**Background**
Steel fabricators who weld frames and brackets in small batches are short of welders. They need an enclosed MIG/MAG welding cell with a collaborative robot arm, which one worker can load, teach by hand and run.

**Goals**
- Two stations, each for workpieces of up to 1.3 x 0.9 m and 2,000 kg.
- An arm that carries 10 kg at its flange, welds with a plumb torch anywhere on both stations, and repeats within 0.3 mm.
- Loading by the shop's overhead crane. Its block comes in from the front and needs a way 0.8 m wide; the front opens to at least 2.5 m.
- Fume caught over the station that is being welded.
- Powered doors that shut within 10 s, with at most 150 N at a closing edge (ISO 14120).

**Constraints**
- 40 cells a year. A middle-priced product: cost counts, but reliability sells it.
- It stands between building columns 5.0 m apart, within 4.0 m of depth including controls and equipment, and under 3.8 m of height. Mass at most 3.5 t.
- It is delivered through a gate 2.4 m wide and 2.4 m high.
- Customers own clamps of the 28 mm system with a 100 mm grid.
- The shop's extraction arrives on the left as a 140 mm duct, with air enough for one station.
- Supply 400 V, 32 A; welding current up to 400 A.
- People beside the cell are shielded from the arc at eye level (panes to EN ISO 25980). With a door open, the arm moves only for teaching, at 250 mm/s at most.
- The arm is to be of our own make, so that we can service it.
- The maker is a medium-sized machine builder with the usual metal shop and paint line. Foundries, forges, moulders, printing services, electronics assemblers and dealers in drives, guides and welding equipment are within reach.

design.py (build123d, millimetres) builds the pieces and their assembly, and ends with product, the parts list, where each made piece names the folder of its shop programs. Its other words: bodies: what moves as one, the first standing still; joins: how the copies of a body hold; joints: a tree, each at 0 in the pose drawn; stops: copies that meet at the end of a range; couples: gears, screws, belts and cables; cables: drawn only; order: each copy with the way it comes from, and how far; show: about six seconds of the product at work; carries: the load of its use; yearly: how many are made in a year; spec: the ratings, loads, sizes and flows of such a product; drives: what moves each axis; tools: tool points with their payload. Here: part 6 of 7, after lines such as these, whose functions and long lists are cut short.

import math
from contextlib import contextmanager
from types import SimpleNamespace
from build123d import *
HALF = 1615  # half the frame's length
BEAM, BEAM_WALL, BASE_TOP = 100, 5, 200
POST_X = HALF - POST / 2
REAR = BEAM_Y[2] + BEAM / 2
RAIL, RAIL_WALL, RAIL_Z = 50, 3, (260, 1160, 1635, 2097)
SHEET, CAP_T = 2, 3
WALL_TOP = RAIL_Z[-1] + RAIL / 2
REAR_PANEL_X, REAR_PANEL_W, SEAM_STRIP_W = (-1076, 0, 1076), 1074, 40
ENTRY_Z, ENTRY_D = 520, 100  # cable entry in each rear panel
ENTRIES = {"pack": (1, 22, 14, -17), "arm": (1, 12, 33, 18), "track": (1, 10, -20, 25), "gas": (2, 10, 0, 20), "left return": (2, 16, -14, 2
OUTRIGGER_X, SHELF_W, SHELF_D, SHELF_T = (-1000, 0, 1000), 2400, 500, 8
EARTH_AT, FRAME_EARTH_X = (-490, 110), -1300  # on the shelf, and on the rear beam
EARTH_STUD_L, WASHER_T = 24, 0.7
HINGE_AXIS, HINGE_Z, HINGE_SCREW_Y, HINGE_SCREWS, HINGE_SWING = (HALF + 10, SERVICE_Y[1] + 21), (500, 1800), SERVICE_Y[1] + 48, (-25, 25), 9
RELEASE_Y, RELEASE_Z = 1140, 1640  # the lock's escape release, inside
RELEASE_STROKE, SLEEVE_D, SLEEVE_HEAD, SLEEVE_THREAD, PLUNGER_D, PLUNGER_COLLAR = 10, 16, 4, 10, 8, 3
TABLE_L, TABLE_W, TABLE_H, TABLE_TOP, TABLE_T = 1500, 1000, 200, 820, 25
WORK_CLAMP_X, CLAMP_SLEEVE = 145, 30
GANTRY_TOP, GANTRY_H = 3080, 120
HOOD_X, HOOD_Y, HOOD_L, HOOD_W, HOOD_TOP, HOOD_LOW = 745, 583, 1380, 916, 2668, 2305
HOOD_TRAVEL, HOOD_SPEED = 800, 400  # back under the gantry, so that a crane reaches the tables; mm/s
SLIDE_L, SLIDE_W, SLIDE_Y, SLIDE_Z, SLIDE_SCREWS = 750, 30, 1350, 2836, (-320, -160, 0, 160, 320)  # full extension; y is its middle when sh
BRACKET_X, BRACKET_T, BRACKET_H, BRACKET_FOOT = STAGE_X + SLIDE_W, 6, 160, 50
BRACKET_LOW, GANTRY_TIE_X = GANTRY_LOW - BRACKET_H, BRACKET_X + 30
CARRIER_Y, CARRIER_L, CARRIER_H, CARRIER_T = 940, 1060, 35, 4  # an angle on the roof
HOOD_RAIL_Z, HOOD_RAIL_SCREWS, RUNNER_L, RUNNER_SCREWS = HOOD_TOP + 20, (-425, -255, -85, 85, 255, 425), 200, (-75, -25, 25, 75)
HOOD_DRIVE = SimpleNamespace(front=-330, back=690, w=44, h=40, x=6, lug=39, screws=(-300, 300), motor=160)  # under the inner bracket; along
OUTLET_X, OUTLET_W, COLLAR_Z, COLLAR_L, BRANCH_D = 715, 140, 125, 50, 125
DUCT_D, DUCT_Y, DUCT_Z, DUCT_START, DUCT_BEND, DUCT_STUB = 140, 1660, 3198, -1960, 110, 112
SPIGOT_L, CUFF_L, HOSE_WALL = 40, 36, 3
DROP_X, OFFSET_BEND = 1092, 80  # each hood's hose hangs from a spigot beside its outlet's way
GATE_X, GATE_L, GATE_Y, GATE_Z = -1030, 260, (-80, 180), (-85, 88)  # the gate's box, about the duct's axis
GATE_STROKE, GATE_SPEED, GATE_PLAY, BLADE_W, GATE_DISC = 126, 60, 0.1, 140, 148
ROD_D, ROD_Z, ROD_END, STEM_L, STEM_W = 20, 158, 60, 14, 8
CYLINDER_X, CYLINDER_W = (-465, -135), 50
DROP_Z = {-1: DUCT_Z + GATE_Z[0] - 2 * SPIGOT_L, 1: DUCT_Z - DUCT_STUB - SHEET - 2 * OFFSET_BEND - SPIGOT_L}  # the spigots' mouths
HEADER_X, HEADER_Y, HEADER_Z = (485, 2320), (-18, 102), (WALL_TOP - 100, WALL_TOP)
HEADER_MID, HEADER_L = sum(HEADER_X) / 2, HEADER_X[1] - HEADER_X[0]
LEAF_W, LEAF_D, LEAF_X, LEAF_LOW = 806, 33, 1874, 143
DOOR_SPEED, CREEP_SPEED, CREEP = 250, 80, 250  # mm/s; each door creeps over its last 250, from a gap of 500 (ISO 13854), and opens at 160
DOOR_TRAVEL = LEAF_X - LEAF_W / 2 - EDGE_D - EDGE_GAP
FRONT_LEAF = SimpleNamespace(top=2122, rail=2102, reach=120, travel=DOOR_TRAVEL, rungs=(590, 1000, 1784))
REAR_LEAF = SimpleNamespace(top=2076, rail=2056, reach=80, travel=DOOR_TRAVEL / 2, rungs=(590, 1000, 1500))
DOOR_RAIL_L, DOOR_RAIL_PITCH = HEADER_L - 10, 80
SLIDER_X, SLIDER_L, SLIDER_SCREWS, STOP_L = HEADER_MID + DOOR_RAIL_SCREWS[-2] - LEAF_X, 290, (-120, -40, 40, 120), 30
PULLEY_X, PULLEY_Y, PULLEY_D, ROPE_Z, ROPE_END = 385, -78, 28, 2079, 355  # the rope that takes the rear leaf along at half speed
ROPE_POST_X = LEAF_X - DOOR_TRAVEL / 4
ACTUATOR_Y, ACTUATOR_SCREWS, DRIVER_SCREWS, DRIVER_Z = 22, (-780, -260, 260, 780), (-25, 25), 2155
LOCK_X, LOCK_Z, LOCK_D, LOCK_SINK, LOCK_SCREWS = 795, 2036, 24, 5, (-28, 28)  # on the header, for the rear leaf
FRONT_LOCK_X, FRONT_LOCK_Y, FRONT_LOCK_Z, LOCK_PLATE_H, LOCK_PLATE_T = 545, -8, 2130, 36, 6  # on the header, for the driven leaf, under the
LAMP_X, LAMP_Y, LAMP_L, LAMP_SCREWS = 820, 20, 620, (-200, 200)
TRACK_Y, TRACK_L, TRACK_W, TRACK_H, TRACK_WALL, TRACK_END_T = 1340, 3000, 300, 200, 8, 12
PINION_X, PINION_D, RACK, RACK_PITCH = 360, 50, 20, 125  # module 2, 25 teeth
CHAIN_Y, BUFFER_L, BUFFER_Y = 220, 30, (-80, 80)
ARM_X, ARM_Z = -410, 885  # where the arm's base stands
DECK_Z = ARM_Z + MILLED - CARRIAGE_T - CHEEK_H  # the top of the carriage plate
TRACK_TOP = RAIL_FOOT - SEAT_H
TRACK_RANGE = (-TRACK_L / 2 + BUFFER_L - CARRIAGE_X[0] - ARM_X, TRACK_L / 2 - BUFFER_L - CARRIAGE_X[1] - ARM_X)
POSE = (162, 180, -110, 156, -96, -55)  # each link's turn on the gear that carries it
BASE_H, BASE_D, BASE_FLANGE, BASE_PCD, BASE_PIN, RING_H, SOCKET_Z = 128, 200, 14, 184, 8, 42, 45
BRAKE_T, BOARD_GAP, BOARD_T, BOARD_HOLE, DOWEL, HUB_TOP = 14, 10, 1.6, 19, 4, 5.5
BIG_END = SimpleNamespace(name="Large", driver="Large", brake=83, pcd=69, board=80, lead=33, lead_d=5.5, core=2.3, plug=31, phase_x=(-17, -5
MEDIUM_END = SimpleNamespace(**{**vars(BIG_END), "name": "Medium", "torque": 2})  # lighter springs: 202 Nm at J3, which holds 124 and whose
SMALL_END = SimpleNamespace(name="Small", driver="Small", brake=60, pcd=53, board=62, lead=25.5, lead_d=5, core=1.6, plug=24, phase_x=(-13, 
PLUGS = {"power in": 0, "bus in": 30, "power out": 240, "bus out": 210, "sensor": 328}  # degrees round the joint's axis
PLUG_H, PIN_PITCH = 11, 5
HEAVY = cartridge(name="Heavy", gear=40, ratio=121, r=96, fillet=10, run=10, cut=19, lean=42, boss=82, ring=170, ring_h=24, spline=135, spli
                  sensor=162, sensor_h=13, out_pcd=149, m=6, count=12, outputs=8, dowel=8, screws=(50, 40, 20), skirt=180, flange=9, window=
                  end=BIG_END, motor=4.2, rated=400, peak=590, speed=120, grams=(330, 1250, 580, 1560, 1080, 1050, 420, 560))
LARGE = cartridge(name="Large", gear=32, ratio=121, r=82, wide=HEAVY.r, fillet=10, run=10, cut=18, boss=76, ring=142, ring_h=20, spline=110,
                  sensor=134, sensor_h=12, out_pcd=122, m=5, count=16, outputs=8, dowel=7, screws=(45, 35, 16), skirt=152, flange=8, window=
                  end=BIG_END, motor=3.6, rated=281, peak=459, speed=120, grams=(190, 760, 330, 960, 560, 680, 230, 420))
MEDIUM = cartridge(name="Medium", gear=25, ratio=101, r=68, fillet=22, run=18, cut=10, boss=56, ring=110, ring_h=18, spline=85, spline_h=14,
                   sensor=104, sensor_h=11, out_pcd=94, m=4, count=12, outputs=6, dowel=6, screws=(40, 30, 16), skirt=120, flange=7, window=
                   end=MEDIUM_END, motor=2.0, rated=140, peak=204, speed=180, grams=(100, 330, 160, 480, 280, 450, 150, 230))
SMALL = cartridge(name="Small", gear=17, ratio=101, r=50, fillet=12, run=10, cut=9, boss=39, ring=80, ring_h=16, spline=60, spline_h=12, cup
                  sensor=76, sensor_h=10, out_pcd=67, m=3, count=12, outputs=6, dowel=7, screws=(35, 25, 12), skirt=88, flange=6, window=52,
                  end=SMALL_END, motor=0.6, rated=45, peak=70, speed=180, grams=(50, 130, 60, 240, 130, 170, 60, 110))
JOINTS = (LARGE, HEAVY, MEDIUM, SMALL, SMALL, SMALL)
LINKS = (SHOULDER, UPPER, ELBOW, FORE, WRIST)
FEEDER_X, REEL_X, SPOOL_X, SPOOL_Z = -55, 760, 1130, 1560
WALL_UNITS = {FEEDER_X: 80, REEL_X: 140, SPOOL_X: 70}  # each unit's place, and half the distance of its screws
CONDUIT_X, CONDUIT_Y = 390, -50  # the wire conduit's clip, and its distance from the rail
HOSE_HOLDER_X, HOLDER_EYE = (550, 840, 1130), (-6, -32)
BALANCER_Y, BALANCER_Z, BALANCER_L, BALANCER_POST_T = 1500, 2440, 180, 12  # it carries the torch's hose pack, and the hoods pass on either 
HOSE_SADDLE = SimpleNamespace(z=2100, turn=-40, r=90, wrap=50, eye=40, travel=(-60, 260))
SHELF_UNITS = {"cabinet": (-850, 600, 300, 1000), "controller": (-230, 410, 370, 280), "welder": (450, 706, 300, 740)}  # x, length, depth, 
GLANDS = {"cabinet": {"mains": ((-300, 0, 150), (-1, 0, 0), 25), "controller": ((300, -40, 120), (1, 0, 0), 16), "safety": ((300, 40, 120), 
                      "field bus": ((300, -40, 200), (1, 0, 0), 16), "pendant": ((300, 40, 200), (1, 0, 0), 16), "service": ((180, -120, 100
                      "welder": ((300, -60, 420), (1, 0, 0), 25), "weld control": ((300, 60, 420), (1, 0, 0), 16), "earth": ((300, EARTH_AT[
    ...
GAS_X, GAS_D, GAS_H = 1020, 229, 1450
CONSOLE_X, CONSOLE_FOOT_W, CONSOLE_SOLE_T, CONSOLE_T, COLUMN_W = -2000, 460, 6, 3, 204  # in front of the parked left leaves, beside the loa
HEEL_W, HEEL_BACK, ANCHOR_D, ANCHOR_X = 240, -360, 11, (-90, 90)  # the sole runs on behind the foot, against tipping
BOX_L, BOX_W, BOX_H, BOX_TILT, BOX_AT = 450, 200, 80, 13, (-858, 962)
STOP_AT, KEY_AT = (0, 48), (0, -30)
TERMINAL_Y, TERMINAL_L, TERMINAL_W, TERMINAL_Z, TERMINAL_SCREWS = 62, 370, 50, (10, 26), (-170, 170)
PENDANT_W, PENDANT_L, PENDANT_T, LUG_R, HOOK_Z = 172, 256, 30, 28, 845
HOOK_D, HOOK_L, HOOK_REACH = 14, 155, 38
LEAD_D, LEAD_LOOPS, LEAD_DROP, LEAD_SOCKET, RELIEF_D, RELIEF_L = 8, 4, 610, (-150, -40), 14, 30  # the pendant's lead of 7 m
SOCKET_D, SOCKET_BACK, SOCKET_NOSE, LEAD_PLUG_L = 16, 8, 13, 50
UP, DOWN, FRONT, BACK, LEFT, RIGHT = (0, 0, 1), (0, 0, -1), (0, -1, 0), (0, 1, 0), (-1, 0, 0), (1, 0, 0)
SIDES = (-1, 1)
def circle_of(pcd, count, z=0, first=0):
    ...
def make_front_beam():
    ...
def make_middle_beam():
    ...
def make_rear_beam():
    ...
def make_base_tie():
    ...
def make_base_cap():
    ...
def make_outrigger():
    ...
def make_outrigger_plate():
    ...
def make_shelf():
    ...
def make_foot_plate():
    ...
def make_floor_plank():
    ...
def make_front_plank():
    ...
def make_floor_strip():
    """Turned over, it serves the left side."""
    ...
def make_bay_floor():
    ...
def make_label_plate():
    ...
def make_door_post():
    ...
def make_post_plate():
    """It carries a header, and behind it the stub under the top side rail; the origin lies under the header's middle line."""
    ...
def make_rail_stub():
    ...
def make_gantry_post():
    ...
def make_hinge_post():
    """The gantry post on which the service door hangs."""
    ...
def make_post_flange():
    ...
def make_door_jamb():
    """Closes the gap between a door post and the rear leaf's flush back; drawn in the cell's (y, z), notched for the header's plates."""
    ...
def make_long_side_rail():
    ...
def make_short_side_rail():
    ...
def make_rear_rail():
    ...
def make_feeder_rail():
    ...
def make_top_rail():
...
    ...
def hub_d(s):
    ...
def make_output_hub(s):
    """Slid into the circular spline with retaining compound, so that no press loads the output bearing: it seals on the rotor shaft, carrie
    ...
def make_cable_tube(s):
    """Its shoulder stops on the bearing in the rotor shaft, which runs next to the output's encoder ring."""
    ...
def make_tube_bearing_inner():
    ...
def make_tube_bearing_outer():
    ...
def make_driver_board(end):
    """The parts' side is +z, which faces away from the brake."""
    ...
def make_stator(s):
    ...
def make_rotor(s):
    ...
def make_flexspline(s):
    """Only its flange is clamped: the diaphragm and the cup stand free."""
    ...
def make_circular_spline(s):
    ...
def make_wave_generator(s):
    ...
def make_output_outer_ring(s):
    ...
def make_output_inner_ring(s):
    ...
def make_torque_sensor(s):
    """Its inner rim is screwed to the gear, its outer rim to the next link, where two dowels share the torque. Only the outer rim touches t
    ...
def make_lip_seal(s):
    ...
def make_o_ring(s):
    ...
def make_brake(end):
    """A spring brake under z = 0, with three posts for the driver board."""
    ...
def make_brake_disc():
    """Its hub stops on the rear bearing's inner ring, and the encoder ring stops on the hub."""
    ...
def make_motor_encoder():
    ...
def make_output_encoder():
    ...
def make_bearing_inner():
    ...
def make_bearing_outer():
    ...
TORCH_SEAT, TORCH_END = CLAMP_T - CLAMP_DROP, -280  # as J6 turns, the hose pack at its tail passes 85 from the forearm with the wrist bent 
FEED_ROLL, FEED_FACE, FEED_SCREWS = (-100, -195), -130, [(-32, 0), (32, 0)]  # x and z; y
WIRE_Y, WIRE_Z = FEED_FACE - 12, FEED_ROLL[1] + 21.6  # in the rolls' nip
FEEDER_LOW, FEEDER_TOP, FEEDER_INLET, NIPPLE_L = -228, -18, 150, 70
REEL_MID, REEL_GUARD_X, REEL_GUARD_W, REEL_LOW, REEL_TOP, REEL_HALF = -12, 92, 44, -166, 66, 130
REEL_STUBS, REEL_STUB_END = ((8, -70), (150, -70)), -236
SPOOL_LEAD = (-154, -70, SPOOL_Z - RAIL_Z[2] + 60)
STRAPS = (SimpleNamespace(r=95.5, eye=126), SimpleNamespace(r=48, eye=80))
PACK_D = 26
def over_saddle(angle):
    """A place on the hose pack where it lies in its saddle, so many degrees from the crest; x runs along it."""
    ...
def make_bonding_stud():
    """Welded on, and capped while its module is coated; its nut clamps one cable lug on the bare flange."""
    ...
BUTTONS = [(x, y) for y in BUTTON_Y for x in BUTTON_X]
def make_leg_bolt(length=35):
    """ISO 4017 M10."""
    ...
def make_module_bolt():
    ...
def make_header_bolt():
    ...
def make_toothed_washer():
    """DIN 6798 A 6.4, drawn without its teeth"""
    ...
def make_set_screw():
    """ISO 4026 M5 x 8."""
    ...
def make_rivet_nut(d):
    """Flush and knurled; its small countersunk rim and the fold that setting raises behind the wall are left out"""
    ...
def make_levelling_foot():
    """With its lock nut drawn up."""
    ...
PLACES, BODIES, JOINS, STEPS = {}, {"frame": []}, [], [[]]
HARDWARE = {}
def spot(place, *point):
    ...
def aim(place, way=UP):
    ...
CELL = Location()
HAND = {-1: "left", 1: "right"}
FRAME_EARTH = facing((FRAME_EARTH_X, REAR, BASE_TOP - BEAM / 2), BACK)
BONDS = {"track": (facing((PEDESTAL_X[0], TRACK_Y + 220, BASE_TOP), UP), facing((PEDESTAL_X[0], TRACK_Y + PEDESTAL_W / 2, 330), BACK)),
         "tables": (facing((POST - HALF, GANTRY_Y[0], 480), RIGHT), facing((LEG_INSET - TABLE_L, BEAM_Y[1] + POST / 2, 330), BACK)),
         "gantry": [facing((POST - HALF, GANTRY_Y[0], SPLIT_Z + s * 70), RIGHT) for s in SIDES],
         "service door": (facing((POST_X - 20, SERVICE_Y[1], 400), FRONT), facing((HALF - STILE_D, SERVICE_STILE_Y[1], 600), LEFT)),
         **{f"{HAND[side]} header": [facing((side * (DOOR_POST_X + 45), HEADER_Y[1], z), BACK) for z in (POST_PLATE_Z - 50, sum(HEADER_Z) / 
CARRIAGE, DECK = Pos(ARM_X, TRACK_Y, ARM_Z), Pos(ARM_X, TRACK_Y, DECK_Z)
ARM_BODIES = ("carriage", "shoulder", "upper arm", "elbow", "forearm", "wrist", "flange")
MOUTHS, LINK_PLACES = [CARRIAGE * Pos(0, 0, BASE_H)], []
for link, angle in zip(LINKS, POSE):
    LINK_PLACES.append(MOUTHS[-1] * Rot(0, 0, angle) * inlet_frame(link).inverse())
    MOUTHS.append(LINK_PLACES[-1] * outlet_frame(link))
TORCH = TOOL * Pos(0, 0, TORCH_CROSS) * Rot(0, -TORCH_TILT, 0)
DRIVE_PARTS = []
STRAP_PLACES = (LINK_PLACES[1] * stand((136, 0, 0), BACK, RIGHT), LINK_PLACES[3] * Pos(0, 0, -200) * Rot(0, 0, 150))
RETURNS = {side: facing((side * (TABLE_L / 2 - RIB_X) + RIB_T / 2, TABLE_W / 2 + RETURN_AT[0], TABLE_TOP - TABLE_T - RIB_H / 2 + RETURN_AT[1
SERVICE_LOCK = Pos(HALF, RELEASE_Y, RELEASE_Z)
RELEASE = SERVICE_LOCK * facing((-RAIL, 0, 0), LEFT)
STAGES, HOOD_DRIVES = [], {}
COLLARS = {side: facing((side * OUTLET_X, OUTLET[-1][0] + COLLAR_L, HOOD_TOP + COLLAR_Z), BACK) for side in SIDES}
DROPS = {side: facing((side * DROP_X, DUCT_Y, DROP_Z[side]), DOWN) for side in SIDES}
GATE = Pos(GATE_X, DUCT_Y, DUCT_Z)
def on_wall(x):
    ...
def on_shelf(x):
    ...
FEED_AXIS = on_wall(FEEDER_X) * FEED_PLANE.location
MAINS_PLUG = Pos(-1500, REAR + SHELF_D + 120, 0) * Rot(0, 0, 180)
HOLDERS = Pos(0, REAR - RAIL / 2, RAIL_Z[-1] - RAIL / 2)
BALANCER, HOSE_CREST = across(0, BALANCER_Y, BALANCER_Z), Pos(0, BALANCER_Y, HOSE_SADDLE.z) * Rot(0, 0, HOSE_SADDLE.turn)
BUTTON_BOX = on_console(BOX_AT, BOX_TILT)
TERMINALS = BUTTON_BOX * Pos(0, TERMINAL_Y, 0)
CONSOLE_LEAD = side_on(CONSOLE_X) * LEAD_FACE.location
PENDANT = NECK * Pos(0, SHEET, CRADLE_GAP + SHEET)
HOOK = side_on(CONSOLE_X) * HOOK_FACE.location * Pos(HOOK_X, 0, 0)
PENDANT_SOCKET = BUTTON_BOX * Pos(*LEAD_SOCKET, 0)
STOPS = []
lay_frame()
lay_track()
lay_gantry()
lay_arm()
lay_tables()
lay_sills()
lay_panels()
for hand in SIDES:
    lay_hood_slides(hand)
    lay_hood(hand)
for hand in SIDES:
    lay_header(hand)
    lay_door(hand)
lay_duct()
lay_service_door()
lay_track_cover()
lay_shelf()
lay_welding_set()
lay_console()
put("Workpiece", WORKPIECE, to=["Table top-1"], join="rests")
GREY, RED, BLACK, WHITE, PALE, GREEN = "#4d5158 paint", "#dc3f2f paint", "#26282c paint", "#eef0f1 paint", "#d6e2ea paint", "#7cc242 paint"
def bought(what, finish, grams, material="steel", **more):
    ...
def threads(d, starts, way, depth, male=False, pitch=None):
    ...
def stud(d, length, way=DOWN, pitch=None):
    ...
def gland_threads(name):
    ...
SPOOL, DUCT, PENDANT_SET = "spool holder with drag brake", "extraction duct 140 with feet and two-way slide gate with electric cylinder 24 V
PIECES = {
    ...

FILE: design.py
    "Conduit clip": bought("conduit holder 12, M6", "black plastic", 30, "PA6", threads=stud(6, 14, BACK)),
    "Box plug": bought("blind plug 24 x 2", "black rubber", 4, "rubber"),
    "Switch cabinet": bought("switch cabinet 400 V 32 A with main switch, fuses, safety controller, safety contactors, track amplifier and two 24 V supplies", "#c9cbc8 paint", 62000,
                             threads=gland_threads("cabinet")),
    "Robot controller": bought("robot controller 230 V with safety contactors in its 48 V 30 A output", GREY, 20000, threads=gland_threads("controller")),
    "Power source": bought("MIG/MAG power source 400 A, 400 V, with cooler", RED, 62000, threads=gland_threads("welder")),
    "Thin cable gland": bought("cable gland M16 x 1.5", "grey plastic", 8, "PA6", threads=stud(16, 8, pitch=1.5)),
    "Thick cable gland": bought("cable gland M25 x 1.5", "grey plastic", 18, "PA6", threads=stud(25, 8, pitch=1.5)),
    "Earth stud": bought("earth stud M8 with nuts", "brass", 28, "brass", threads=stud(8, SHELF_T)),
    "Bonding stud": bought("weld-on earth stud M8 with flange, nut and lock washer", "steel", 25),
    "Work clamp": bought("brass work clamp with pot magnet and 2.3 m of lead", "brass", 390, "brass"),
    "Pendant socket": bought("panel socket M16, keyed, 12 poles, 24 V", "nickel", 25, "brass", threads=threads(SOCKET_D, [(0, 0, SOCKET_BACK)], DOWN, SOCKET_BACK + SOCKET_NOSE, True, 0.75)),
    "Socket nut": bought("lock nut M16 x 0.75", "nickel", 5, "brass", threads=threads(SOCKET_D, [(0, 0, 0)], UP, 4, pitch=0.75)),
    "Pendant plug": bought("cable plug M16, keyed, 12 poles, 24 V", "black plastic", 20, "PA6", threads=threads(SOCKET_D, [(0, 0, -SOCKET_NOSE)], UP, SOCKET_NOSE - 5, pitch=0.75)),
    "Terminal block": bought("terminal block 24 V, 48 ways", "grey plastic", 260, "PA6", threads=threads(4, [(x, 0, SHEET) for x in TERMINAL_SCREWS], UP, 12)),
    "Gas stand": bought("gas cylinder stand with strap", GREY, 5000),
    "Gas cylinder": bought("shielding gas cylinder 50 l with regulator", "#55705a paint", 75000),
    "Push button": bought("lit push button 22 mm, 24 V, with clip", "black plastic", 35, "PA6"),
    "Key switch": bought("key switch 22 mm, 24 V, with clip", "black plastic", 60, "PA6"),
    "Stop button": bought("emergency stop button 22 mm, two channels, with clip", "#b01e28 plastic", 70, "PA6"),
    "Pendant": bought(PENDANT_SET, "#1d1d20 plastic", 1100, "ABS"),
    "Pendant screen": bought(PENDANT_SET, "#aab8c4 plastic", 90, "glass"),
    "Pendant stop": bought(PENDANT_SET, "#b01e28 plastic", 30, "PA6"),
    "Cable hook": bought("weld-on cable hook", BLACK, 350),
    "Workpiece": bought("tee to be welded", "steel", 13200, prop=True),
    **{piece: {"bought": standard} for piece, standard in HARDWARE.items()},
}

# ================================================================ axes
HOME, TRAVEL = (180, 180, -90, 0, -180, 0), (360, 360, 540, 380, 360, 450)
AXES = [{"name": "track", "type": "slide", "on": "frame", "moves": "carriage", "at": spot(CARRIAGE, 0, 0, 0), "axis": RIGHT, "range": TRACK_RANGE},
        {"name": "pinion", "type": "hinge", "on": "carriage", "moves": "pinion", "at": spot(CARRIAGE, PINION_X, 0, 0), "axis": UP}]
COUPLES = [{"follows": "pinion", "drive": "track", "ratio": 360 / (math.pi * PINION_D), "between": ["Pinion-1", "Rack-1"], "unit": True}]
DRIVES = [{"joint": "track", "by": ["Track motor-1", "Track shaft-1"], "rated": 480, "peak": 1400, "speed": 1000, "brake": True}]
STOPS += [{"joint": "track", "at": at, "between": ["Carriage plate-1", f"Track buffer-{k + 1}"]} for k, at in enumerate(TRACK_RANGE)]
for k, (s, mouth, parts) in enumerate(zip(JOINTS, MOUTHS, DRIVE_PARTS)):
    name, line, zero = f"J{k + 1}", {"type": "hinge", "on": ARM_BODIES[k], "at": spot(mouth, 0, 0, 0), "axis": aim(mouth)}, HOME[k] - POSE[k]
    AXES += [{"name": name, "moves": ARM_BODIES[k + 1], "range": [zero - TRAVEL[k] / 2, zero + TRAVEL[k] / 2], **line}, {"name": f"{name} rotor", "moves": f"{name} rotor", **line}]
    COUPLES.append({"follows": f"{name} rotor", "drive": name, "ratio": s.ratio, "between": [parts.wave, parts.spline], "unit": True})
    DRIVES.append({"joint": name, "by": [parts.stator, parts.rotor], "rated": s.rated, "peak": s.peak, "speed": s.speed, "brake": True})
for k, hand in enumerate(SIDES):
    front, rear = f"{HAND[hand]} door", f"{HAND[hand]} rear leaf"
    AXES += [{"name": body, "type": "slide", "on": "frame", "moves": body, "at": [hand * (LEAF_X + SLIDER_X), HEADER_Y[0] - 9, leaf.rail], "axis": [-hand, 0, 0], "range": [0, leaf.travel]}
             for body, leaf in ((front, FRONT_LEAF), (rear, REAR_LEAF))]
    COUPLES.append({"follows": rear, "drive": front, "ratio": 0.5, "cable": True})
    # Its amplifier is held to 75 N both ways. The rope doubles that on the rear leaf, whose outer end therefore has a safety edge (ISO 14120).
    DRIVES.append({"joint": front, "by": [f"Door actuator-{k + 1}", f"Actuator carriage-{k + 1}"], "rated": 75, "peak": 75, "speed": DOOR_SPEED})


def stages_at(share, stages=STAGES):
    return {f"{s.name} {part}": share * s.out / 2 for s in stages for part in ("beam", "cheek")}


# As in a drawer's slides, beams and cheeks float between their stops: on its way back, a hood's rail takes them along, and they are home when it is.
for hand, (hood, parts) in zip(SIDES, HOOD_DRIVES.items()):
    AXES.append({"name": hood, "type": "slide", "on": "frame", "moves": hood, "at": [hand * HOOD_X, CARRIER_Y, HOOD_RAIL_Z], "axis": BACK, "range": [0, HOOD_TRAVEL],
                 "after": stages_at(1, [s for s in STAGES if s.hood == hood])})
    DRIVES.append({"joint": hood, "by": parts, "rated": 100, "peak": 150, "speed": HOOD_SPEED, "brake": True})
for s in STAGES:
    ends = [(s.out - SLIDE_L) / 2, s.out / 2]
    for k, (body, on, between) in enumerate(((f"{s.name} beam", "frame", [s.beam, s.fixed]), (f"{s.name} cheek", f"{s.name} beam", [s.moving, s.beam]))):
        AXES.append({"name": body, "type": "slide", "on": on, "moves": body, "at": spot(s.line, -(k + 0.5) * s.out / 2, -(k + 1) * SLIDE_W / 3, 0), "axis": BACK, "range": ends})
        STOPS += [{"joint": body, "at": at, "between": between} for at in ends]
AXES.append({"name": "duct gate", "type": "slide", "on": "frame", "moves": "gate blade", "at": spot(GATE, 0, 0, ROD_Z), "axis": LEFT, "range": [0, GATE_STROKE]})
STOPS += [{"joint": "duct gate", "at": at, "between": ["Gate blade-1", "Duct gate-1"]} for at in (0, GATE_STROKE)]
DRIVES.append({"joint": "duct gate", "by": ["Gate cylinder-1", "Gate rod-1"], "rated": 150, "peak": 250, "speed": GATE_SPEED})
AXES.append({"name": "service door", "type": "hinge", "on": "frame", "moves": "service door", "at": [*HINGE_AXIS, HINGE_Z[0]], "axis": UP, "range": [0, HINGE_SWING], "holds_by": "hand"})
STOPS += [{"joint": "service door", "at": 0, "between": ["Service panel-1", "Lock post-1"]}, {"joint": "service door", "at": HINGE_SWING, "between": ["Hinge flap-1", "Hinge leaf-1"]}]
AXES.append({"name": "escape release", "type": "slide", "on": "frame", "moves": "release plunger", "at": spot(RELEASE, 0, 0, 0), "axis": RIGHT, "range": [0, RELEASE_STROKE],
             "holds_by": ["Release sleeve-1", "Escape release-1"]})
STOPS += [{"joint": "escape release", "at": at, "between": ["Escape release-1", "Release sleeve-1"]} for at in (0, RELEASE_STROKE)]
AXES.append({"name": "balancer", "type": "cord", "on": "frame", "moves": "hose saddle", "at": spot(BALANCER, 0, 0, -BALANCER_L), "axis": DOWN, "range": HOSE_SADDLE.travel, "holds_by": "load"})
AXES += [{"name": "wire feed", "type": "hinge", "on": "frame", "moves": "feed roll", "at": spot(FEED_AXIS, 0, 0, 0), "axis": FRONT},
         {"name": "spool", "type": "hinge", "on": "frame", "moves": "spool", "at": [SPOOL_X, REAR - RAIL - 60, SPOOL_Z], "axis": FRONT, "holds_by": ["Spool holder-1", "Spool hub-1"]}]
DRIVES.append({"joint": "wire feed", "by": ["Feed motor-1", "Feed roll-1"], "rated": 4, "peak": 8, "speed": 1135})

# ================================================================ cables and hoses
# Rails; those marked * lie behind two safety contactors in series
#   400 V, three phases, 32 A: mains plug, main switch and fuses in the switch cabinet.
# * 400 V to the power source (400 A welding current), and so its 42 V, 6 A to wire feeder and reel feeder, in the interconnecting hose pack.
# * 230 V, 10 A: cabinet to the track amplifier's power stage.
#   230 V, 10 A: cabinet to the robot controller, which stays on at a stop.
# * 48 V, 30 A: controller, base socket, then from driver board to driver board through the hollow joints (2.5 mm2, red and black).
#     The controller holds the tool to 1 m/s and the arm to 1400 W; at that speed and full reach J2 draws 650 W and J3 300 W, losses included.
# * 24 V drives, 20 A: cabinet to the two door drives, 5.5 A each at most, and to the two hood drives, 4 A each.
#   24 V controls, 10 A, a supply of its own: five locks (2 A), lamps (1 A), duct gate (1 A), console and pendant (2 A), and the joint boards' logic (0.5 A).
#   12 V and 3.3 V, 0.6 A each: made on each driver board from the 48 V or, while that is off, from the 24 V in the bus cable; encoders and torque sensors stay alive.
#   Earth (IEC 60204-1 8.2): in each mains cable and the track motor's, which bonds the carriage; from the cabinet's bar on wires of their own to the shelf and to the frame (16 mm2).
#     From the frame, straps of 10 mm2 between welded studs lead to track, gantry, both headers and the service door, and one of 70 mm2, which bears a stray welding current,
#     to the tables. Each wall panel and each half of the track cover has two toothed washers. Sliding leaves, hoods and console carry no mains cable and come near none.
# Loads
#   J1 to J6: each motor has a three-phase bridge on its joint's board (36 A peak on the large, with cores of 1.5 mm2 in PTFE; 8 A on the small), each 48 V brake a switch with a diode;
#   the two encoder rings are read by chips on that board, and the torque sensor by its lead through the cable tube. The boards talk on the CAN bus (blue, four cores).
#     It ends in 120 ohms in the controller and on J6's board, the only one whose solder jumper is closed (ISO 11898-2).
#     Each ring is absolute within a pole pair; the controller keeps the counts while the supply is off and the brakes hold.
#   Track: motor, brake and encoder on one hybrid cable from the amplifier, through the cable chain beside the arm's cable.
#   The controller leads the track amplifier, the power source and the doors by its field bus cable to the cabinet; the pendant's line runs on to it from there.
#   Doors: one cable each from the cabinet's drive outputs; the safety edges report by radio. Each of the four leaves and the service door has a lock with two channels
#   on the safety controller. Wire feed and arc run only while all five report shut and locked; with one open, track and arm move only
#   for teaching, at 250 mm/s, under the pendant's enabling switch.
#   Hoods: one cable each, for motor, brake and encoder, from the cabinet's drive outputs; the arc starts only with its hood forward. Duct gate: one cable, for motor and end switches.
#   Stop buttons on the panel and the pendant, and the service lock's escape release: two channels to the safety controller. It ends arc and wire feed at once and brakes
#   arm, track, doors and hoods under power; 0.3 s later it drops all contactors, and every brake closes.
#   Feed motor and gas valve: the feeder's own driver. Teach button: in the hose pack. Return cable: from each table to the power source.
CABLES = []


def run(body, frame, bend, *points):
    """Stations along straight lengths with rounded corners."""
    points = [Vector(p) for p in points]
    ways = [(b - a).normalized() for a, b in zip(points, points[1:])]
    stations = [(points[0], ways[0])]
    for corner, a, b in zip(points[1:], ways, ways[1:]):
        cut = bend * math.tan(math.radians(a.get_angle(b)) / 2)
        stations += [(corner - a * cut, a), (corner + b * cut, b)]
    stations.append((points[-1], ways[-1]))
    apart = [s for s, before in zip(stations, [None, *stations]) if not before or (s[0] - before[0]).length > 1]
    return [station(body, frame, p, way)[0] for p, way in apart]


def station(body, frame, point, way):
    return [[body, spot(frame, *point), aim(frame, tuple(Vector(way).normalized()))]]


def cable(d, stations, finish="black rubber"):
    CABLES.append({"d": d, "finish": finish, "through": stations})


def fixed_cable(d, *points, finish="black rubber"):
    cable(d, run("frame", CELL, 4 * d, *points), finish)


def plug_at(end, name, shift=0, z=0):
    """A socket's place on a driver board, in the joint's frame."""
    return (Rot(0, 0, PLUGS[name]) * Pos(end.plug, shift, z)).position


def through_tube(k, plug, lane):
    """From a socket on the board, in a U, and through the joint's cable tube, where the cable twists."""
    s = JOINTS[k]
    face, lane = s.board_z - BOARD_T, Rot(0, 0, lane) * Pos(3.5, 0, 0)
    lane, radius = lane.position, (plug - lane.position).length / 2
    at = lambda p, z: (p.X, p.Y, z)
    low = face - PLUG_H - radius
    return run(ARM_BODIES[k], MOUTHS[k], radius, at(plug, face), at(plug, low), at(lane, low), at(lane, face - 2)), Vector(at(lane, s.spline_top + HUB_TOP))


def wire_arm():
    cores = (("power", -PIN_PITCH / 2, 230, "red rubber"), ("power", PIN_PITCH / 2, 300, "black rubber"), ("bus", 0, 160, "blue rubber"))
    for n, (kind, shift, lane, colour) in enumerate(cores):
        x, plug = 3.2 * (n - 1), plug_at(LARGE.end, f"{kind} in", shift, BASE_H + LARGE.board_z - BOARD_T)
        cable(3, run("carriage", CARRIAGE, 10, (x, LARGE.r - 9, SOCKET_Z), (x, 60, SOCKET_Z), (x, 60, 18), (x, 40, 3), (plug.X, plug.Y, 3), plug), colour)
        for k, link in enumerate(LINKS):
            s, body, frame = link.houses, ARM_BODIES[k + 1], LINK_PLACES[k]
            stations, top = through_tube(k, plug_at(JOINTS[k].end, f"{kind} out", shift), lane)
            stations += station(body, MOUTHS[k], top, UP)
            end = (outlet_frame(link) * Pos(plug_at(s.end, f"{kind} in", shift, s.board_z - BOARD_T))).position
            if link.span:
                z = end.Z + PLUG_H + 12
                stations += run(body, frame, 12, (70, end.Y, z), (end.X, end.Y, z), end)
            elif end.X > PLUG_H + 20:
                stations += run(body, frame, 12, end - Vector(PLUG_H, 0, 0), end)
            else:
                x = end.X - PLUG_H - 10
                stations += run(body, frame, 10, (x, end.Y, end.Z - 12), (x, end.Y, end.Z), end)
            cable(3, stations, colour)
    for k, s in enumerate(JOINTS):
        body, mouth = ARM_BODIES[k], MOUTHS[k]
        for x, lane in zip(s.end.phase_x, circle_of(1.2 * s.end.core, 3, 0, 150)):
            core = run(body, mouth, 0, *(Vector(lead_at(s.end, z)) + Vector(lane) for z in (s.stator_low, s.brake_low)))
            cable(s.end.core, core + station(body, mouth, (x, -s.end.phase_y, s.board_z), DOWN), "orange rubber")
        cable(2, run(body, mouth, 0, (0, -s.end.lead, s.brake_low), (0, -s.end.lead, s.board_z)))
        stations, top = through_tube(k, plug_at(s.end, "sensor"), 20)
        rim = Vector(top.X, top.Y).normalized() * (hub_d(s) / 2) + Vector(0, 0, top.Z + 3)
        cable(2, stations + run(ARM_BODIES[k + 1], mouth, 7, top - Vector(0, 0, 5), top + Vector(0, 0, 3), rim), "grey rubber")


def gland(name, label):
    return Vector(spot(on_shelf(SHELF_UNITS[name][0]), *GLANDS[name][label][0]))


def unit_port(name, along, z):
    """A socket in the face that a unit on the shelf turns to the cell."""
    x, _, depth, _ = SHELF_UNITS[name]
    return Vector(spot(on_shelf(x), along, -depth / 2, z))


def entry(name, y):
    """A place on the straight line along which a cable passes its entry plate."""
    panel, _, x, z = ENTRIES[name]
    return Vector(REAR_PANEL_X[panel] + x, y, ENTRY_Z + z)


def to_wall(port, name, y):
    """From a gland along the rear wall's outside, to the corner before an entry plate."""
    return port, (port.X, y, port.Z), entry(name, y)


CHAIN_X, CHAIN_D, CHAIN_RUN = ARM_X + sum(TRACK_RANGE) / 2, 44, 520  # with its bend and its upper run it is 1500 long, and 1480 reach the far end


def wire_track():
    """The chain is fixed in the middle of the trough and rolls in it, with the arm's cable and the track motor's inside."""
    y, floor = TRACK_Y + CHAIN_Y, TRACK_TOP - TRACK_H + 22 + CHAIN_D / 2

    def chain(shift):
        return (run("frame", CELL, 0, (CHAIN_X, y + shift, floor), (CHAIN_X + CHAIN_RUN, y + shift, floor))
                + run("carriage", DECK, 0, (CHAIN_X + CHAIN_RUN - ARM_X, CHAIN_Y + shift, -48), (80, CHAIN_Y + shift, -48)))

    cable(CHAIN_D, chain(0), "black plastic")
    socket, (x, y_plug, z) = ARM_Z - DECK_Z + SOCKET_Z, Vector(PINION_X, 0, 0) + Vector(MOTOR_PLUG)
    to_arm = run("carriage", DECK, 40, (80, CHAIN_Y - 8, -48), (0, CHAIN_Y - 8, -48), (0, CHAIN_Y - 8, socket), (0, LARGE.r + 34, socket))
    to_motor = run("carriage", DECK, 36, (80, CHAIN_Y + 8, -48), (6, CHAIN_Y + 8, -48), (6, CHAIN_Y + 8, 45), (130, CHAIN_Y + 40, 45), (x, CHAIN_Y + 40, z), (x, y_plug, z))
    port = gland("controller", "arm")
    turn = entry("arm", port.Y)
    outside = {"arm": (port, (turn.X, port.Y, port.Z), turn), "track": to_wall(gland("cabinet", "track"), "track", REAR + 48)}
    for name, side, end, colour in (("arm", -1, to_arm, "black rubber"), ("track", 1, to_motor, "orange rubber")):
        d, lane, z = ENTRIES[name][1], y + 8 * side, floor + 98 + 8 * side
        inside = entry(name, 1800 + 15 * side), (CHAIN_X - 260, 1700 + 15 * side, z), (CHAIN_X - 260, lane, z), (CHAIN_X - 130, lane, floor), (CHAIN_X, lane, floor)
        cable(d, run("frame", CELL, 37, *outside[name], *inside) + chain(8 * side)[1:] + end[1:], colour)


def wire_supply():
    plug, inlet, earth = Vector(spot(MAINS_PLUG, 0, 0, 33)), gland("cabinet", "mains"), gland("cabinet", "earth")
    fixed_cable(18, plug, plug + Vector(190, 0, 0), (plug.X + 190, inlet.Y, inlet.Z), inlet)
    for d, unit, label in ((10, "controller", "controller"), (10, "controller", "safety"), (8, "controller", "field bus"), (8, "controller", "pendant"), (16, "welder", "welder"), (8, "welder", "weld control")):
        fixed_cable(d, gland("cabinet", label), gland(unit, label))
    fixed_cable(6, earth, (EARTH_AT[0], earth.Y, earth.Z), spot(on_shelf(0), *EARTH_AT, EARTH_STUD_L), finish="green rubber")
    start, end = gland("cabinet", "frame earth"), Vector(spot(FRAME_EARTH, 0, 0, EARTH_STUD_L))
    fixed_cable(8, start, (end.X, start.Y, start.Z), (end.X, start.Y, end.Z), end, finish="green rubber")
    for module, studs in BONDS.items():
        d, body = 14 if module == "tables" else 6, module if module in BODIES else "frame"
        (start, out), (end, back) = ([Vector(spot(where, 0, 0, EARTH_STUD_L + z)) for z in (0, 25 + 4 * d)] for where in studs)
        cable(d, run("frame", CELL, 3.2 * d, start, out, back)[:-1] + run(body, CELL, 3.2 * d, out, back, end)[1:], "green rubber")


def wire_welding_set():
    feeder, reel, spool = (on_wall(x) for x in WALL_UNITS)
    under = lambda frame, x, y, z: Vector(spot(frame, x, y, z))
    inlet, gas, control = under(feeder, 30, -110, FEEDER_LOW), under(feeder, 125, -110, FEEDER_LOW), under(reel, *REEL_STUBS[0], REEL_STUB_END)
    port = unit_port("welder", -SHELF_UNITS["welder"][1] / 2, 60) + Vector(0, 20, 0)
    rise = entry("pack", inlet.Y)
    cable(ENTRIES["pack"][1], run("frame", CELL, 70, (port.X, port.Y, rise.Z), entry("pack", port.Y), rise, (rise.X, rise.Y, 1200), (inlet.X, inlet.Y, 1300), inlet))
    valve = Vector(spot(on_shelf(GAS_X), -90, 0, GAS_H + 64))
    # the gas hose: up the rear wall, through the three holders, and down to the feeder
    (_, y, z), wall, up, down = spot(HOLDERS, 0, *HOLDER_EYE), entry("gas", REAR - RAIL - 24), SPOOL_X + 270, FEEDER_X + 255
    held = (up, wall.Y, wall.Z), (up, wall.Y, z - 200), (up, y, z), (down, y, z), (down, wall.Y, z - 200), (down, wall.Y, 1320), (gas.X, gas.Y, 1320)
    fixed_cable(ENTRIES["gas"][1], valve, valve + Vector(-70, 0, 0), (valve.X - 70, REAR + 40, 1200), (wall.X, REAR + 60, 700), entry("gas", REAR + 60), wall, *held, gas, finish="#4a4d52 rubber")
    fixed_cable(8, control, (control.X, control.Y, 1280), (inlet.X + 40, control.Y, 1280), (inlet.X + 40, control.Y, inlet.Z))
    # the wire: spool, reel feeder, conduit along the rail, feeder
    fixed_cable(6, under(spool, -140, *SPOOL_LEAD[1:]), under(reel, REEL_HALF, *SPOOL_LEAD[1:]), finish="grey plastic")
    fixed_cable(12, under(reel, -REEL_HALF, CONDUIT_Y, 0), under(feeder, FEEDER_INLET + NIPPLE_L, CONDUIT_Y, 0), finish="grey plastic")
    fixed_cable(1.2, under(feeder, FEED_ROLL[0] + 40, WIRE_Y, WIRE_Z), under(feeder, -141, WIRE_Y, WIRE_Z), finish="copper")
    for side, socket in RETURNS.items():
        name, end = f"{HAND[side]} return", Vector(spot(socket, 0, 0, 60))
        inside, low, y = entry(name, 1700), BASE_TOP + 22, 1100 + 12 * side
        outside = to_wall(unit_port("welder", 250, inside.Z - BASE_TOP - SHELF_T), name, REAR + 59)
        cable(ENTRIES[name][1], run("frame", CELL, 50, *outside, inside, (inside.X, 1500, low), (inside.X, y, low), (end.X + 120, y, low), (end.X + 120, end.Y, low), (end.X + 120, end.Y, end.Z), end))
    # the work clamp's lead of 70 mm2 lies in a loop under the right table, and ends on that table's return socket
    x, z, lug = WORK_CLAMP_X, TABLE_TOP - TABLE_H - 14, Vector(spot(RETURNS[1], 0, 0, 20))
    cable(14, run("frame", CELL, 45, (x, TABLE_T / 2 + 12 + CLAMP_SLEEVE, z), (x, 100, z), (x, 250, lug.Z), (x, lug.Y, lug.Z), (x + 200, lug.Y, lug.Z), (x + 200, 300, z + 20),
                  (lug.X + 60, 300, z + 20), (lug.X, lug.Y - 150, lug.Z), (lug.X, lug.Y - 15, lug.Z)))


def wire_torch():
    """The hose pack with wire, current, gas and water. 850 of it rise from the feeder to the balancer's saddle and 1450 hang from there to the upper arm, so that
    it stays 200 over the track cover wherever the carriage stands; the rope pays out and swings toward the track's ends. A second loop of 850 lets J6 turn all round."""
    upper, fore = (where * Pos(strap.eye, 0, 0) for where, strap in zip(STRAP_PLACES, STRAPS))
    outlet = run("frame", on_wall(FEEDER_X), 0, (-164, WIRE_Y, WIRE_Z), (-204, WIRE_Y, WIRE_Z)) + station("frame", on_wall(FEEDER_X), (-335, WIRE_Y - 35, WIRE_Z + 190), (0, -0.2, 1))
    crest = [station("hose saddle", HOSE_CREST * over_saddle(angle), (0, 0, 0), RIGHT)[0] for angle in (-60, -HOSE_SADDLE.wrap / 2, 0, HOSE_SADDLE.wrap / 2, 90)]
    loop = station("upper arm", upper, (0, -150, -180), BACK)
    tail = Pos(spot(TORCH, 0, 0, TORCH_END))
    wrist = station("flange", tail, (-230, 60, 200), FRONT) + station("flange", tail, (-125, -40, 180), (1, 0.1, -0.25))
    cable(PACK_D, outlet + crest + loop + run("upper arm", upper, 0, (0, 0, -20), (0, 0, 520)) + run("forearm", fore, 0, (0, 0, -20), (0, 0, 20))
          + wrist + run("flange", TORCH, 0, (0, 0, TORCH_END - 40), (0, 0, TORCH_END)), "#4a4d52 rubber")
    cable(2, station("frame", BALANCER, (0, 0, -BALANCER_L), DOWN) + station("hose saddle", HOSE_CREST, (0, 0, HOSE_SADDLE.eye), DOWN), "stainless steel")

def along_walls(label, side, lane, y):
    """From a gland on the cabinet up the rear wall, and along the top of the walls as far as y."""
    start, x, z = gland("cabinet", label), side * (HALF + 12), WALL_TOP - 6 - 8 * lane
    return start, start + Vector(0, 0, 120), (start.X, REAR + 12, start.Z + 300), (start.X, REAR + 12, z), (x, REAR + 12, z), (x, y, z)


def wire_doors():
    for side in SIDES:
        mid, wall, back = side * HEADER_MID, side * (HALF + 12), HEADER_Y[1] + 2.6  # flat on the header's back, out of the crane's way
        motor, hole, high, low = mid - DOOR_RAIL_L / 2 + 260, mid + side * COVER_LEAD[0], COVER_LEAD[1] + 4, COVER_LEAD[1] - 4
        lamp, lock, front_lock, over = side * (LAMP_X + LAMP_L / 2), side * (LOCK_X + 20), side * FRONT_LOCK_X, (FRONT_LOCK_Y - LOCK_D / 2, WALL_TOP + 70)
        ends = ((7, [(wall, 190, high), (hole, 190, high), (hole, 60, high), (motor + 180, ACTUATOR_Y, WALL_TOP + 92), (motor, ACTUATOR_Y, WALL_TOP + 92)]),
                (5, [(wall, 170, low), (hole, 170, low), (hole, 50, low), (hole, *over), (front_lock, *over), (front_lock, over[0], FRONT_LOCK_Z + 24)]),
                (5, [(wall, back, WALL_TOP + 20), (side * 1430, back, WALL_TOP + 20), (side * 1430, back, HEADER_Z[0] - 23), (side * 1430, LAMP_Y, HEADER_Z[0] - 23), (lamp, LAMP_Y, HEADER_Z[0] - 23)]),
                (5, [(wall, back, WALL_TOP + 10), (side * 1450, back, WALL_TOP + 10), (side * 1450, back, HEADER_Z[0] - 10), (side * 1450, 60, HEADER_Z[0] - 10), (side * 1100, 60, HEADER_Z[0] - 6),
                     (lock, 30, HEADER_Z[0] - 6), (lock, HEADER_Y[0], HEADER_Z[0] - 6)]))
        for lane, (d, rest) in enumerate(ends):
            fixed_cable(d, *along_walls((side, lane), side, lane, 420), *rest)
        # a rope round both pulleys of the rear leaf, from the header to the front leaf
        front, rear, x, r = f"{HAND[side]} door", f"{HAND[side]} rear leaf", side * LEAF_X, PULLEY_D / 2
        for s in SIDES:
            turn = x + s * (PULLEY_X + r)
            cable(2, station(front, CELL, (x + side * ROPE_END, PULLEY_Y - r, ROPE_Z), (s, 0, 0))
                  + run(rear, CELL, r, (turn - s * r, PULLEY_Y - r, ROPE_Z), (turn, PULLEY_Y - r, ROPE_Z), (turn, PULLEY_Y + r, ROPE_Z), (turn - s * r, PULLEY_Y + r, ROPE_Z))
                  + station("frame", CELL, (side * ROPE_POST_X, PULLEY_Y + r, ROPE_Z), (-s, 0, 0)), "stainless steel")
    fixed_cable(5, *along_walls("service", 1, 4, RELEASE_Y), spot(SERVICE_LOCK, 12, 0, 70))


def along_gantry(label, lane, x):
    """From a gland on the cabinet up the gantry's left rear leg, and along the back of its rear beam as far as x."""
    start, leg, y, z = gland("cabinet", label), -POST_X + 10 * lane, REAR + 40, GANTRY_TOP - 40 - 10 * lane
    return start, start + Vector(0, 0, 120), (leg, y, 1900), (leg, y, z), (x, y, z)


def wire_extraction():
    """The gate's cylinder, the hoods' drives, and the fume hoses: 125 bore, of coated glass cloth on a wire helix, which bend at 0.6 of their diameter and shorten like a bellows."""
    x = GATE_X + CYLINDER_X[0] + 40
    *way, (_, y, z) = along_gantry("gate", 0, x)
    fixed_cable(5, *way, (x, y, z), (x, y, DUCT_Z), (GATE_X - GATE_L / 2 - 20, DUCT_Y + 90, DUCT_Z), spot(GATE, CYLINDER_X[1] - 15, 50, ROD_Z), spot(GATE, CYLINDER_X[0] + 40, 50, ROD_Z),
                spot(GATE, CYLINDER_X[0] + 40, CYLINDER_W / 2, ROD_Z), finish="#d6e2ea rubber")
    for lane, side in enumerate(SIDES):
        hood, x = f"{HAND[side]} hood", side * (HOOD_X - BRACKET_X - HOOD_DRIVE.x)
        motor, drop = SLIDE_Y + HOOD_DRIVE.back + 40, side * 30
        fixed_cable(7, *along_gantry(hood, lane + 1, drop), (drop, y, BRACKET_LOW + 45), (x, motor, BRACKET_LOW + 45), (x, motor, BRACKET_LOW + 8))
        edge, sway = (-675, 0) if side < 0 else (840, 0.6)  # where it leaves the roof
        sag = station(hood, CELL, (edge, 1100, HOOD_TOP + 60), (sway, 1, -0.4)) + station(hood, CELL, (edge + side * 200, 1480, HOOD_TOP + 30), (side - sway, 1, 0))
        rise = station("frame", CELL, (side * DROP_X, DUCT_Y, DROP_Z[1]), UP) * (side < 0)
        cable(BRANCH_D + 2 * HOSE_WALL, station(hood, COLLARS[side], (0, 0, 0), UP) + sag + rise + station("frame", DROPS[side], (0, 0, 0), DOWN), "#4a4d52 rubber")


def wire_console():
    start = gland("cabinet", "console")
    inside = [*(spot(CONSOLE_LEAD, 0, 0, z) for z in (110, -50)), (CONSOLE_X, -662, 330), (CONSOLE_X, -782, 880)]
    floor = [(start.X, start.Y + 160, start.Z), (start.X, start.Y + 160, 6), (start.X - 250, start.Y + 20, 6), (-1550, 1000, 6), (-1550, 0, 6), (CONSOLE_X, HEEL_BACK + 80, 6), (CONSOLE_X, HEEL_BACK - 40, 26)]
    cable(12, run("frame", CELL, 40, start, *floor, *inside, *(spot(TERMINALS, 0, 0, z) for z in (-20, TERMINAL_Z[0]))))
    contacts, face = BOX_H + SHEET - 45, TERMINAL_Y - TERMINAL_W / 2
    for shift, colour in ((-4, "blue rubber"), (4, "red rubber")):
        for x, y in (*BUTTONS, KEY_AT):
            z = TERMINAL_Z[0] + (4 if y < 0 else 11)
            cable(1.6, run("frame", BUTTON_BOX, 6, (x + shift, y, contacts), (x + shift, y, z), (x + shift, face, z)), colour)
        for channel in (-4, 4):
            cable(1.6, run("frame", BUTTON_BOX, 0, *((STOP_AT[0] + shift, STOP_AT[1] + channel, z) for z in (contacts, TERMINAL_Z[1]))), colour)


def wire_pendant():
    """Its lead of 7 m hangs in loops on the hook, and reaches both tables' far corners."""
    (x, y), z = LEAD_SOCKET, sum(TERMINAL_Z) / 2
    cable(6, run("frame", BUTTON_BOX, 19, (x, y, SOCKET_BACK), (x, y, 36), (x, y + 55, z), (x, TERMINAL_Y - TERMINAL_W / 2, z)))
    (x, y, z), small, big, pitch = spot(HOOK, -HOOK_L, 0, HOOK_REACH), 25, 55, 25
    top = z + (HOOK_D + LEAD_D) / 2
    low, stations = top - LEAD_DROP, run("frame", PENDANT_SOCKET, 0, (0, 0, -LEAD_PLUG_L), (0, 0, -LEAD_PLUG_L - 20))
    for _ in range(LEAD_LOOPS):
        stations += run("frame", CELL, big, (x, y - big, low + big), (x, y - big, low), (x, y + big, low), (x, y + big, low + big))
        x += pitch
        stations += run("frame", CELL, small, (x, y + small, top - small), (x, y + small, top), (x, y - small, top), (x, y - small, top - small))
    turn, end = (Vector(spot(PENDANT, 0, -PENDANT_L / 2 - RELIEF_L - k, PENDANT_T / 2)) for k in (30, 0))
    beside = CONSOLE_X + COLUMN_W / 2 + 30
    cable(LEAD_D, stations + run("frame", CELL, small, (x, y - big, low + big), (x, y - big, low), (beside, turn.Y, low), (beside, turn.Y, turn.Z), turn, end))


for wire in (wire_arm, wire_track, wire_supply, wire_welding_set, wire_torch, wire_doors, wire_extraction, wire_console, wire_pendant):
    wire()


def arm_at(*angles):
    return {f"J{k + 1}": angle for k, angle in enumerate(angles)}


def doors_at(way):
    return {f"{name} door": way for name in HAND.values()}


def hoods_at(share):
    return {**{f"{name} hood": share * HOOD_TRAVEL for name in HAND.values()}, **stages_at(share)}


OVER_SEAM, ON_SEAM, FEED_TURNS = arm_at(14, -40, -10, -15, -10, 8), arm_at(11.8, -40.8, 7.8, -12.8, -30.1, 6.7), 1800
SEAM_START, SEAM_END = -450, 130
DOOR_RUN = DOOR_TRAVEL - CREEP
SHOW = [{"move": {"track": SEAM_START, **OVER_SEAM, **hoods_at(0.3)}, "seconds": 1},
        {"move": {**ON_SEAM, **hoods_at(0.4)}, "seconds": 0.3},
        {"move": {"track": SEAM_END, **hoods_at(0.9)}, "seconds": 1, "steady": True},
        {"move": {**OVER_SEAM, **hoods_at(1)}, "seconds": 0.3},
        {"move": {"track": 1000, **arm_at(32, -27, -10, 30, 12, -31), **doors_at(DOOR_RUN / 2), **hoods_at(0.5), "duct gate": GATE_STROKE}, "seconds": DOOR_RUN / 2 / DOOR_SPEED, "steady": True},
        {"move": {"track": SEAM_START, **OVER_SEAM, **doors_at(DOOR_RUN), **hoods_at(0), "duct gate": 0}, "seconds": DOOR_RUN / 2 / DOOR_SPEED, "steady": True},
        {"move": {**ON_SEAM, **doors_at(DOOR_TRAVEL)}, "seconds": CREEP / CREEP_SPEED, "steady": True},
        {"move": {"track": SEAM_END, "wire feed": FEED_TURNS, "spool": FEED_TURNS * 42 / 280}, "seconds": 1.6, "steady": True}]


def copies(piece, part):
    return [where * part for where in PLACES[piece]]


if __name__ == "__main__":
    assembly = Compound(children=[
        *copies("Front beam", make_front_beam()),  # Front beam
        *copies("Middle beam", make_middle_beam()),  # Middle beam
        *copies("Rear beam", make_rear_beam()),  # Rear beam
        *copies("Base tie", make_base_tie()),  # Base tie
        *copies("Base cap", make_base_cap()),  # Base cap
        *copies("Foot plate", make_foot_plate()),  # Foot plate
        *copies("Sill rest", make_sill_rest()),  # Sill rest
        *copies("Catch bracket", make_catch_bracket()),  # Catch bracket
        *copies("Roller arm", make_roller_arm()),  # Roller arm
        *copies("Front plank", make_front_plank()),  # Front plank
        *copies("Floor plank", make_floor_plank()),  # Floor plank
        *copies("Floor strip", make_floor_strip()),  # Floor strip
        *copies("Bay floor", make_bay_floor()),  # Bay floor
        *copies("Track pad", make_track_pad()),  # Track pad
        *copies("Door post", make_door_post()),  # Door post
        *copies("Post plate", make_post_plate()),  # Post plate
        *copies("Rail stub", make_rail_stub()),  # Rail stub
        *copies("Door jamb", make_door_jamb()),  # Door jamb
        *copies("Gantry post", make_gantry_post()),  # Gantry post
        *copies("Post flange", make_post_flange()),  # Post flange
        *copies("Long side rail", make_long_side_rail()),  # Long side rail
        *copies("Short side rail", make_short_side_rail()),  # Short side rail
        *copies("Hinge post", make_hinge_post()),  # Hinge post
        *copies("Lock post", make_lock_post()),  # Lock post
        *copies("Door lintel", make_door_lintel()),  # Door lintel
        *copies("Rear rail", make_rear_rail()),  # Rear rail
        *copies("Feeder rail", make_feeder_rail()),  # Feeder rail
        *copies("Top rail", make_top_rail()),  # Top rail
        *copies("Rivet nut M6", make_rivet_nut(6)),  # Rivet nut M6
        *copies("Rivet nut M10", make_rivet_nut(10)),  # Rivet nut M10
        *copies("Levelling foot", make_levelling_foot()),  # Levelling foot
        *copies("Bonding stud", make_bonding_stud()),  # Bonding stud
        *copies("Label plate", make_label_plate()),  # Label plate
        *copies("Shelf", make_shelf()),  # Shelf
        *copies("Outrigger", make_outrigger()),  # Outrigger
        *copies("Outrigger plate", make_outrigger_plate()),  # Outrigger plate
        *copies("Leg bolt", make_leg_bolt()),  # Leg bolt
        *copies("Track shim", make_track_shim()),  # Track shim
        *copies("Track beam", make_track_beam()),  # Track beam
        *copies("Track pedestal", make_track_pedestal()),  # Track pedestal
        *copies("Track foot", make_track_foot()),  # Track foot
        *copies("Chain trough", make_chain_trough()),  # Chain trough
        *copies("Rail seat", make_rail_seat()),  # Rail seat
        *copies("Rack seat", make_rack_seat()),  # Rack seat
        *copies("Track end", make_track_end()),  # Track end
        *copies("Guide rail", make_guide_rail()),  # Guide rail
        *copies("Guide block", make_guide_block()),  # Guide block
        *copies("Rack", make_rack()),  # Rack
        *copies("Carriage plate", make_carriage_plate()),  # Carriage plate
        *copies("Carriage cheek", make_carriage_cheek()),  # Carriage cheek
        *copies("Carriage saddle", make_carriage_saddle()),  # Carriage saddle
        *copies("Track motor", make_track_motor()),  # Track motor
        *copies("Track shaft", make_track_shaft()),  # Track shaft
        *copies("Pinion", make_pinion()),  # Pinion
        *copies("Set screw", make_set_screw()),  # Set screw
        *copies("Track buffer", make_track_buffer()),  # Track buffer
        *copies("Track cover", make_track_cover()),  # Track cover
        *copies("Splice bar", make_splice_bar()),  # Splice bar
        *copies("Apron post", make_apron_post()),  # Apron post
        *copies("Track apron", make_track_apron()),  # Track apron
        *copies("Gantry beam", make_gantry_beam()),  # Gantry beam
        *copies("Gantry tie", make_gantry_tie()),  # Gantry tie
        *copies("Gantry leg", make_gantry_leg()),  # Gantry leg
        *copies("End tie", make_end_tie()),  # End tie
        *copies("Cross brace", make_cross_brace()),  # Cross brace
        *copies("Gantry flange", make_gantry_flange()),  # Gantry flange
        *copies("Gantry cap", make_gantry_cap()),  # Gantry cap
        *copies("Lifting lug", make_lifting_lug()),  # Lifting lug
        *copies("Balancer post", make_balancer_post()),  # Balancer post
        *copies("Hood bracket", make_hood_bracket()),  # Hood bracket
        *copies("Bracket rib", make_bracket_rib()),  # Bracket rib
        *copies("Left hood actuator", make_left_hood_actuator()),  # Left hood actuator
        *copies("Right hood actuator", make_right_hood_actuator()),  # Right hood actuator
        *copies("Hood carriage", make_hood_carriage()),  # Hood carriage
        *copies("Slide rail", make_slide_rail()),  # Slide rail
        *copies("Slide beam", make_slide_beam()),  # Slide beam
        *copies("Cheek rail", make_slide_rail()),  # Cheek rail
        *copies("Hood runner", make_hood_runner()),  # Hood runner
        *copies("Hood rail", make_hood_rail()),  # Hood rail
        *copies("Hood cheek", make_hood_cheek()),  # Hood cheek
        *copies("Hood driver", make_hood_driver()),  # Hood driver
        *copies("Hood carrier", make_hood_carrier()),  # Hood carrier
        *copies("Hood gusset", make_hood_gusset()),  # Hood gusset
        *copies("Module bolt", make_module_bolt()),  # Module bolt
        *copies("Header bolt", make_header_bolt()),  # Header bolt
        *copies("Toothed washer", make_toothed_washer()),  # Toothed washer
        *copies("Arm base", make_arm_base()),  # Arm base
        *copies("Base ring", make_base_ring()),  # Base ring
        *copies("Base socket", make_base_socket()),  # Base socket
        *copies("Large O-ring", make_o_ring(LARGE)),  # Large O-ring
        *copies("Large motor housing", make_motor_housing(LARGE)),  # Large motor housing
        *copies("Large stator", make_stator(LARGE)),  # Large stator
        *copies("Bearing inner ring", make_bearing_inner()),  # Bearing inner ring
        *copies("Bearing outer ring", make_bearing_outer()),  # Bearing outer ring
        *copies("Large rotor shaft", make_rotor_shaft(LARGE)),  # Large rotor shaft
        *copies("Large rotor", make_rotor(LARGE)),  # Large rotor
        *copies("Tube bearing inner ring", make_tube_bearing_inner()),  # Tube bearing inner ring
        *copies("Tube bearing outer ring", make_tube_bearing_outer()),  # Tube bearing outer ring
        *copies("Large bearing shield", make_bearing_shield(LARGE)),  # Large bearing shield
        *copies("Shield seal", make_shield_seal()),  # Shield seal
        *copies("Large flexspline", make_flexspline(LARGE)),  # Large flexspline
        *copies("Large output outer ring", make_output_outer_ring(LARGE)),  # Large output outer ring
        *copies("Large output inner ring", make_output_inner_ring(LARGE)),  # Large output inner ring
        *copies("Large wave generator", make_wave_generator(LARGE)),  # Large wave generator
        *copies("Large circular spline", make_circular_spline(LARGE)),  # Large circular spline
        *copies("Large output hub", make_output_hub(LARGE)),  # Large output hub
        *copies("Hub seal", make_hub_seal()),  # Hub seal
        *copies("Large cable tube", make_cable_tube(LARGE)),  # Large cable tube
        *copies("Large brake", make_brake(BIG_END)),  # Large brake
        *copies("Large brake disc", make_brake_disc()),  # Large brake disc
        *copies("Motor encoder ring", make_motor_encoder()),  # Motor encoder ring
        *copies("Output encoder ring", make_output_encoder()),  # Output encoder ring
        *copies("Large driver board", make_driver_board(BIG_END)),  # Large driver board
        *copies("Large torque sensor", make_torque_sensor(LARGE)),  # Large torque sensor
        *copies("Shoulder", make_shoulder()),  # Shoulder
        *copies("Large lip seal", make_lip_seal(LARGE)),  # Large lip seal
        *copies("Heavy O-ring", make_o_ring(HEAVY)),  # Heavy O-ring
        *copies("Heavy motor housing", make_motor_housing(HEAVY)),  # Heavy motor housing
        *copies("Heavy stator", make_stator(HEAVY)),  # Heavy stator
        *copies("Heavy rotor shaft", make_rotor_shaft(HEAVY)),  # Heavy rotor shaft
        *copies("Heavy rotor", make_rotor(HEAVY)),  # Heavy rotor
        *copies("Heavy bearing shield", make_bearing_shield(HEAVY)),  # Heavy bearing shield
        *copies("Heavy flexspline", make_flexspline(HEAVY)),  # Heavy flexspline
        *copies("Heavy output outer ring", make_output_outer_ring(HEAVY)),  # Heavy output outer ring
        *copies("Heavy output inner ring", make_output_inner_ring(HEAVY)),  # Heavy output inner ring
        *copies("Heavy wave generator", make_wave_generator(HEAVY)),  # Heavy wave generator
        *copies("Heavy circular spline", make_circular_spline(HEAVY)),  # Heavy circular spline
        *copies("Heavy output hub", make_output_hub(HEAVY)),  # Heavy output hub
        *copies("Heavy cable tube", make_cable_tube(HEAVY)),  # Heavy cable tube
        *copies("Heavy torque sensor", make_torque_sensor(HEAVY)),  # Heavy torque sensor
        *copies("Upper arm", make_upper_arm()),  # Upper arm
        *copies("Heavy lip seal", make_lip_seal(HEAVY)),  # Heavy lip seal
        *copies("Medium O-ring", make_o_ring(MEDIUM)),  # Medium O-ring
        *copies("Medium motor housing", make_motor_housing(MEDIUM)),  # Medium motor housing
        *copies("Medium stator", make_stator(MEDIUM)),  # Medium stator
        *copies("Medium rotor shaft", make_rotor_shaft(MEDIUM)),  # Medium rotor shaft
        *copies("Medium rotor", make_rotor(MEDIUM)),  # Medium rotor
        *copies("Medium bearing shield", make_bearing_shield(MEDIUM)),  # Medium bearing shield
        *copies("Medium flexspline", make_flexspline(MEDIUM)),  # Medium flexspline
        *copies("Medium output outer ring", make_output_outer_ring(MEDIUM)),  # Medium output outer ring
        *copies("Medium output inner ring", make_output_inner_ring(MEDIUM)),  # Medium output inner ring
        *copies("Medium wave generator", make_wave_generator(MEDIUM)),  # Medium wave generator
        *copies("Medium circular spline", make_circular_spline(MEDIUM)),  # Medium circular spline
        *copies("Medium output hub", make_output_hub(MEDIUM)),  # Medium output hub
        *copies("Medium cable tube", make_cable_tube(MEDIUM)),  # Medium cable tube
        *copies("Medium brake", make_brake(MEDIUM_END)),  # Medium brake
        *copies("Medium brake disc", make_brake_disc()),  # Medium brake disc
        *copies("Medium torque sensor", make_torque_sensor(MEDIUM)),  # Medium torque sensor
        *copies("Elbow", make_elbow()),  # Elbow
        *copies("Medium lip seal", make_lip_seal(MEDIUM)),  # Medium lip seal
        *copies("Small O-ring", make_o_ring(SMALL)),  # Small O-ring
        *copies("Small motor housing", make_motor_housing(SMALL)),  # Small motor housing
        *copies("Small stator", make_stator(SMALL)),  # Small stator
        *copies("Small rotor shaft", make_rotor_shaft(SMALL)),  # Small rotor shaft
        *copies("Small rotor", make_rotor(SMALL)),  # Small rotor
        *copies("Small bearing shield", make_bearing_shield(SMALL)),  # Small bearing shield
        *copies("Small flexspline", make_flexspline(SMALL)),  # Small flexspline
        *copies("Small output outer ring", make_output_outer_ring(SMALL)),  # Small output outer ring
        *copies("Small output inner ring", make_output_inner_ring(SMALL)),  # Small output inner ring
        *copies("Small wave generator", make_wave_generator(SMALL)),  # Small wave generator
        *copies("Small circular spline", make_circular_spline(SMALL)),  # Small circular spline
        *copies("Small output hub", make_output_hub(SMALL)),  # Small output hub
        *copies("Small cable tube", make_cable_tube(SMALL)),  # Small cable tube
        *copies("Small brake", make_brake(SMALL_END)),  # Small brake
        *copies("Small brake disc", make_brake_disc()),  # Small brake disc
        *copies("Small driver board", make_driver_board(SMALL_END)),  # Small driver board
        *copies("Small torque sensor", make_torque_sensor(SMALL)),  # Small torque sensor
        *copies("Forearm", make_forearm()),  # Forearm
        *copies("Small lip seal", make_lip_seal(SMALL)),  # Small lip seal
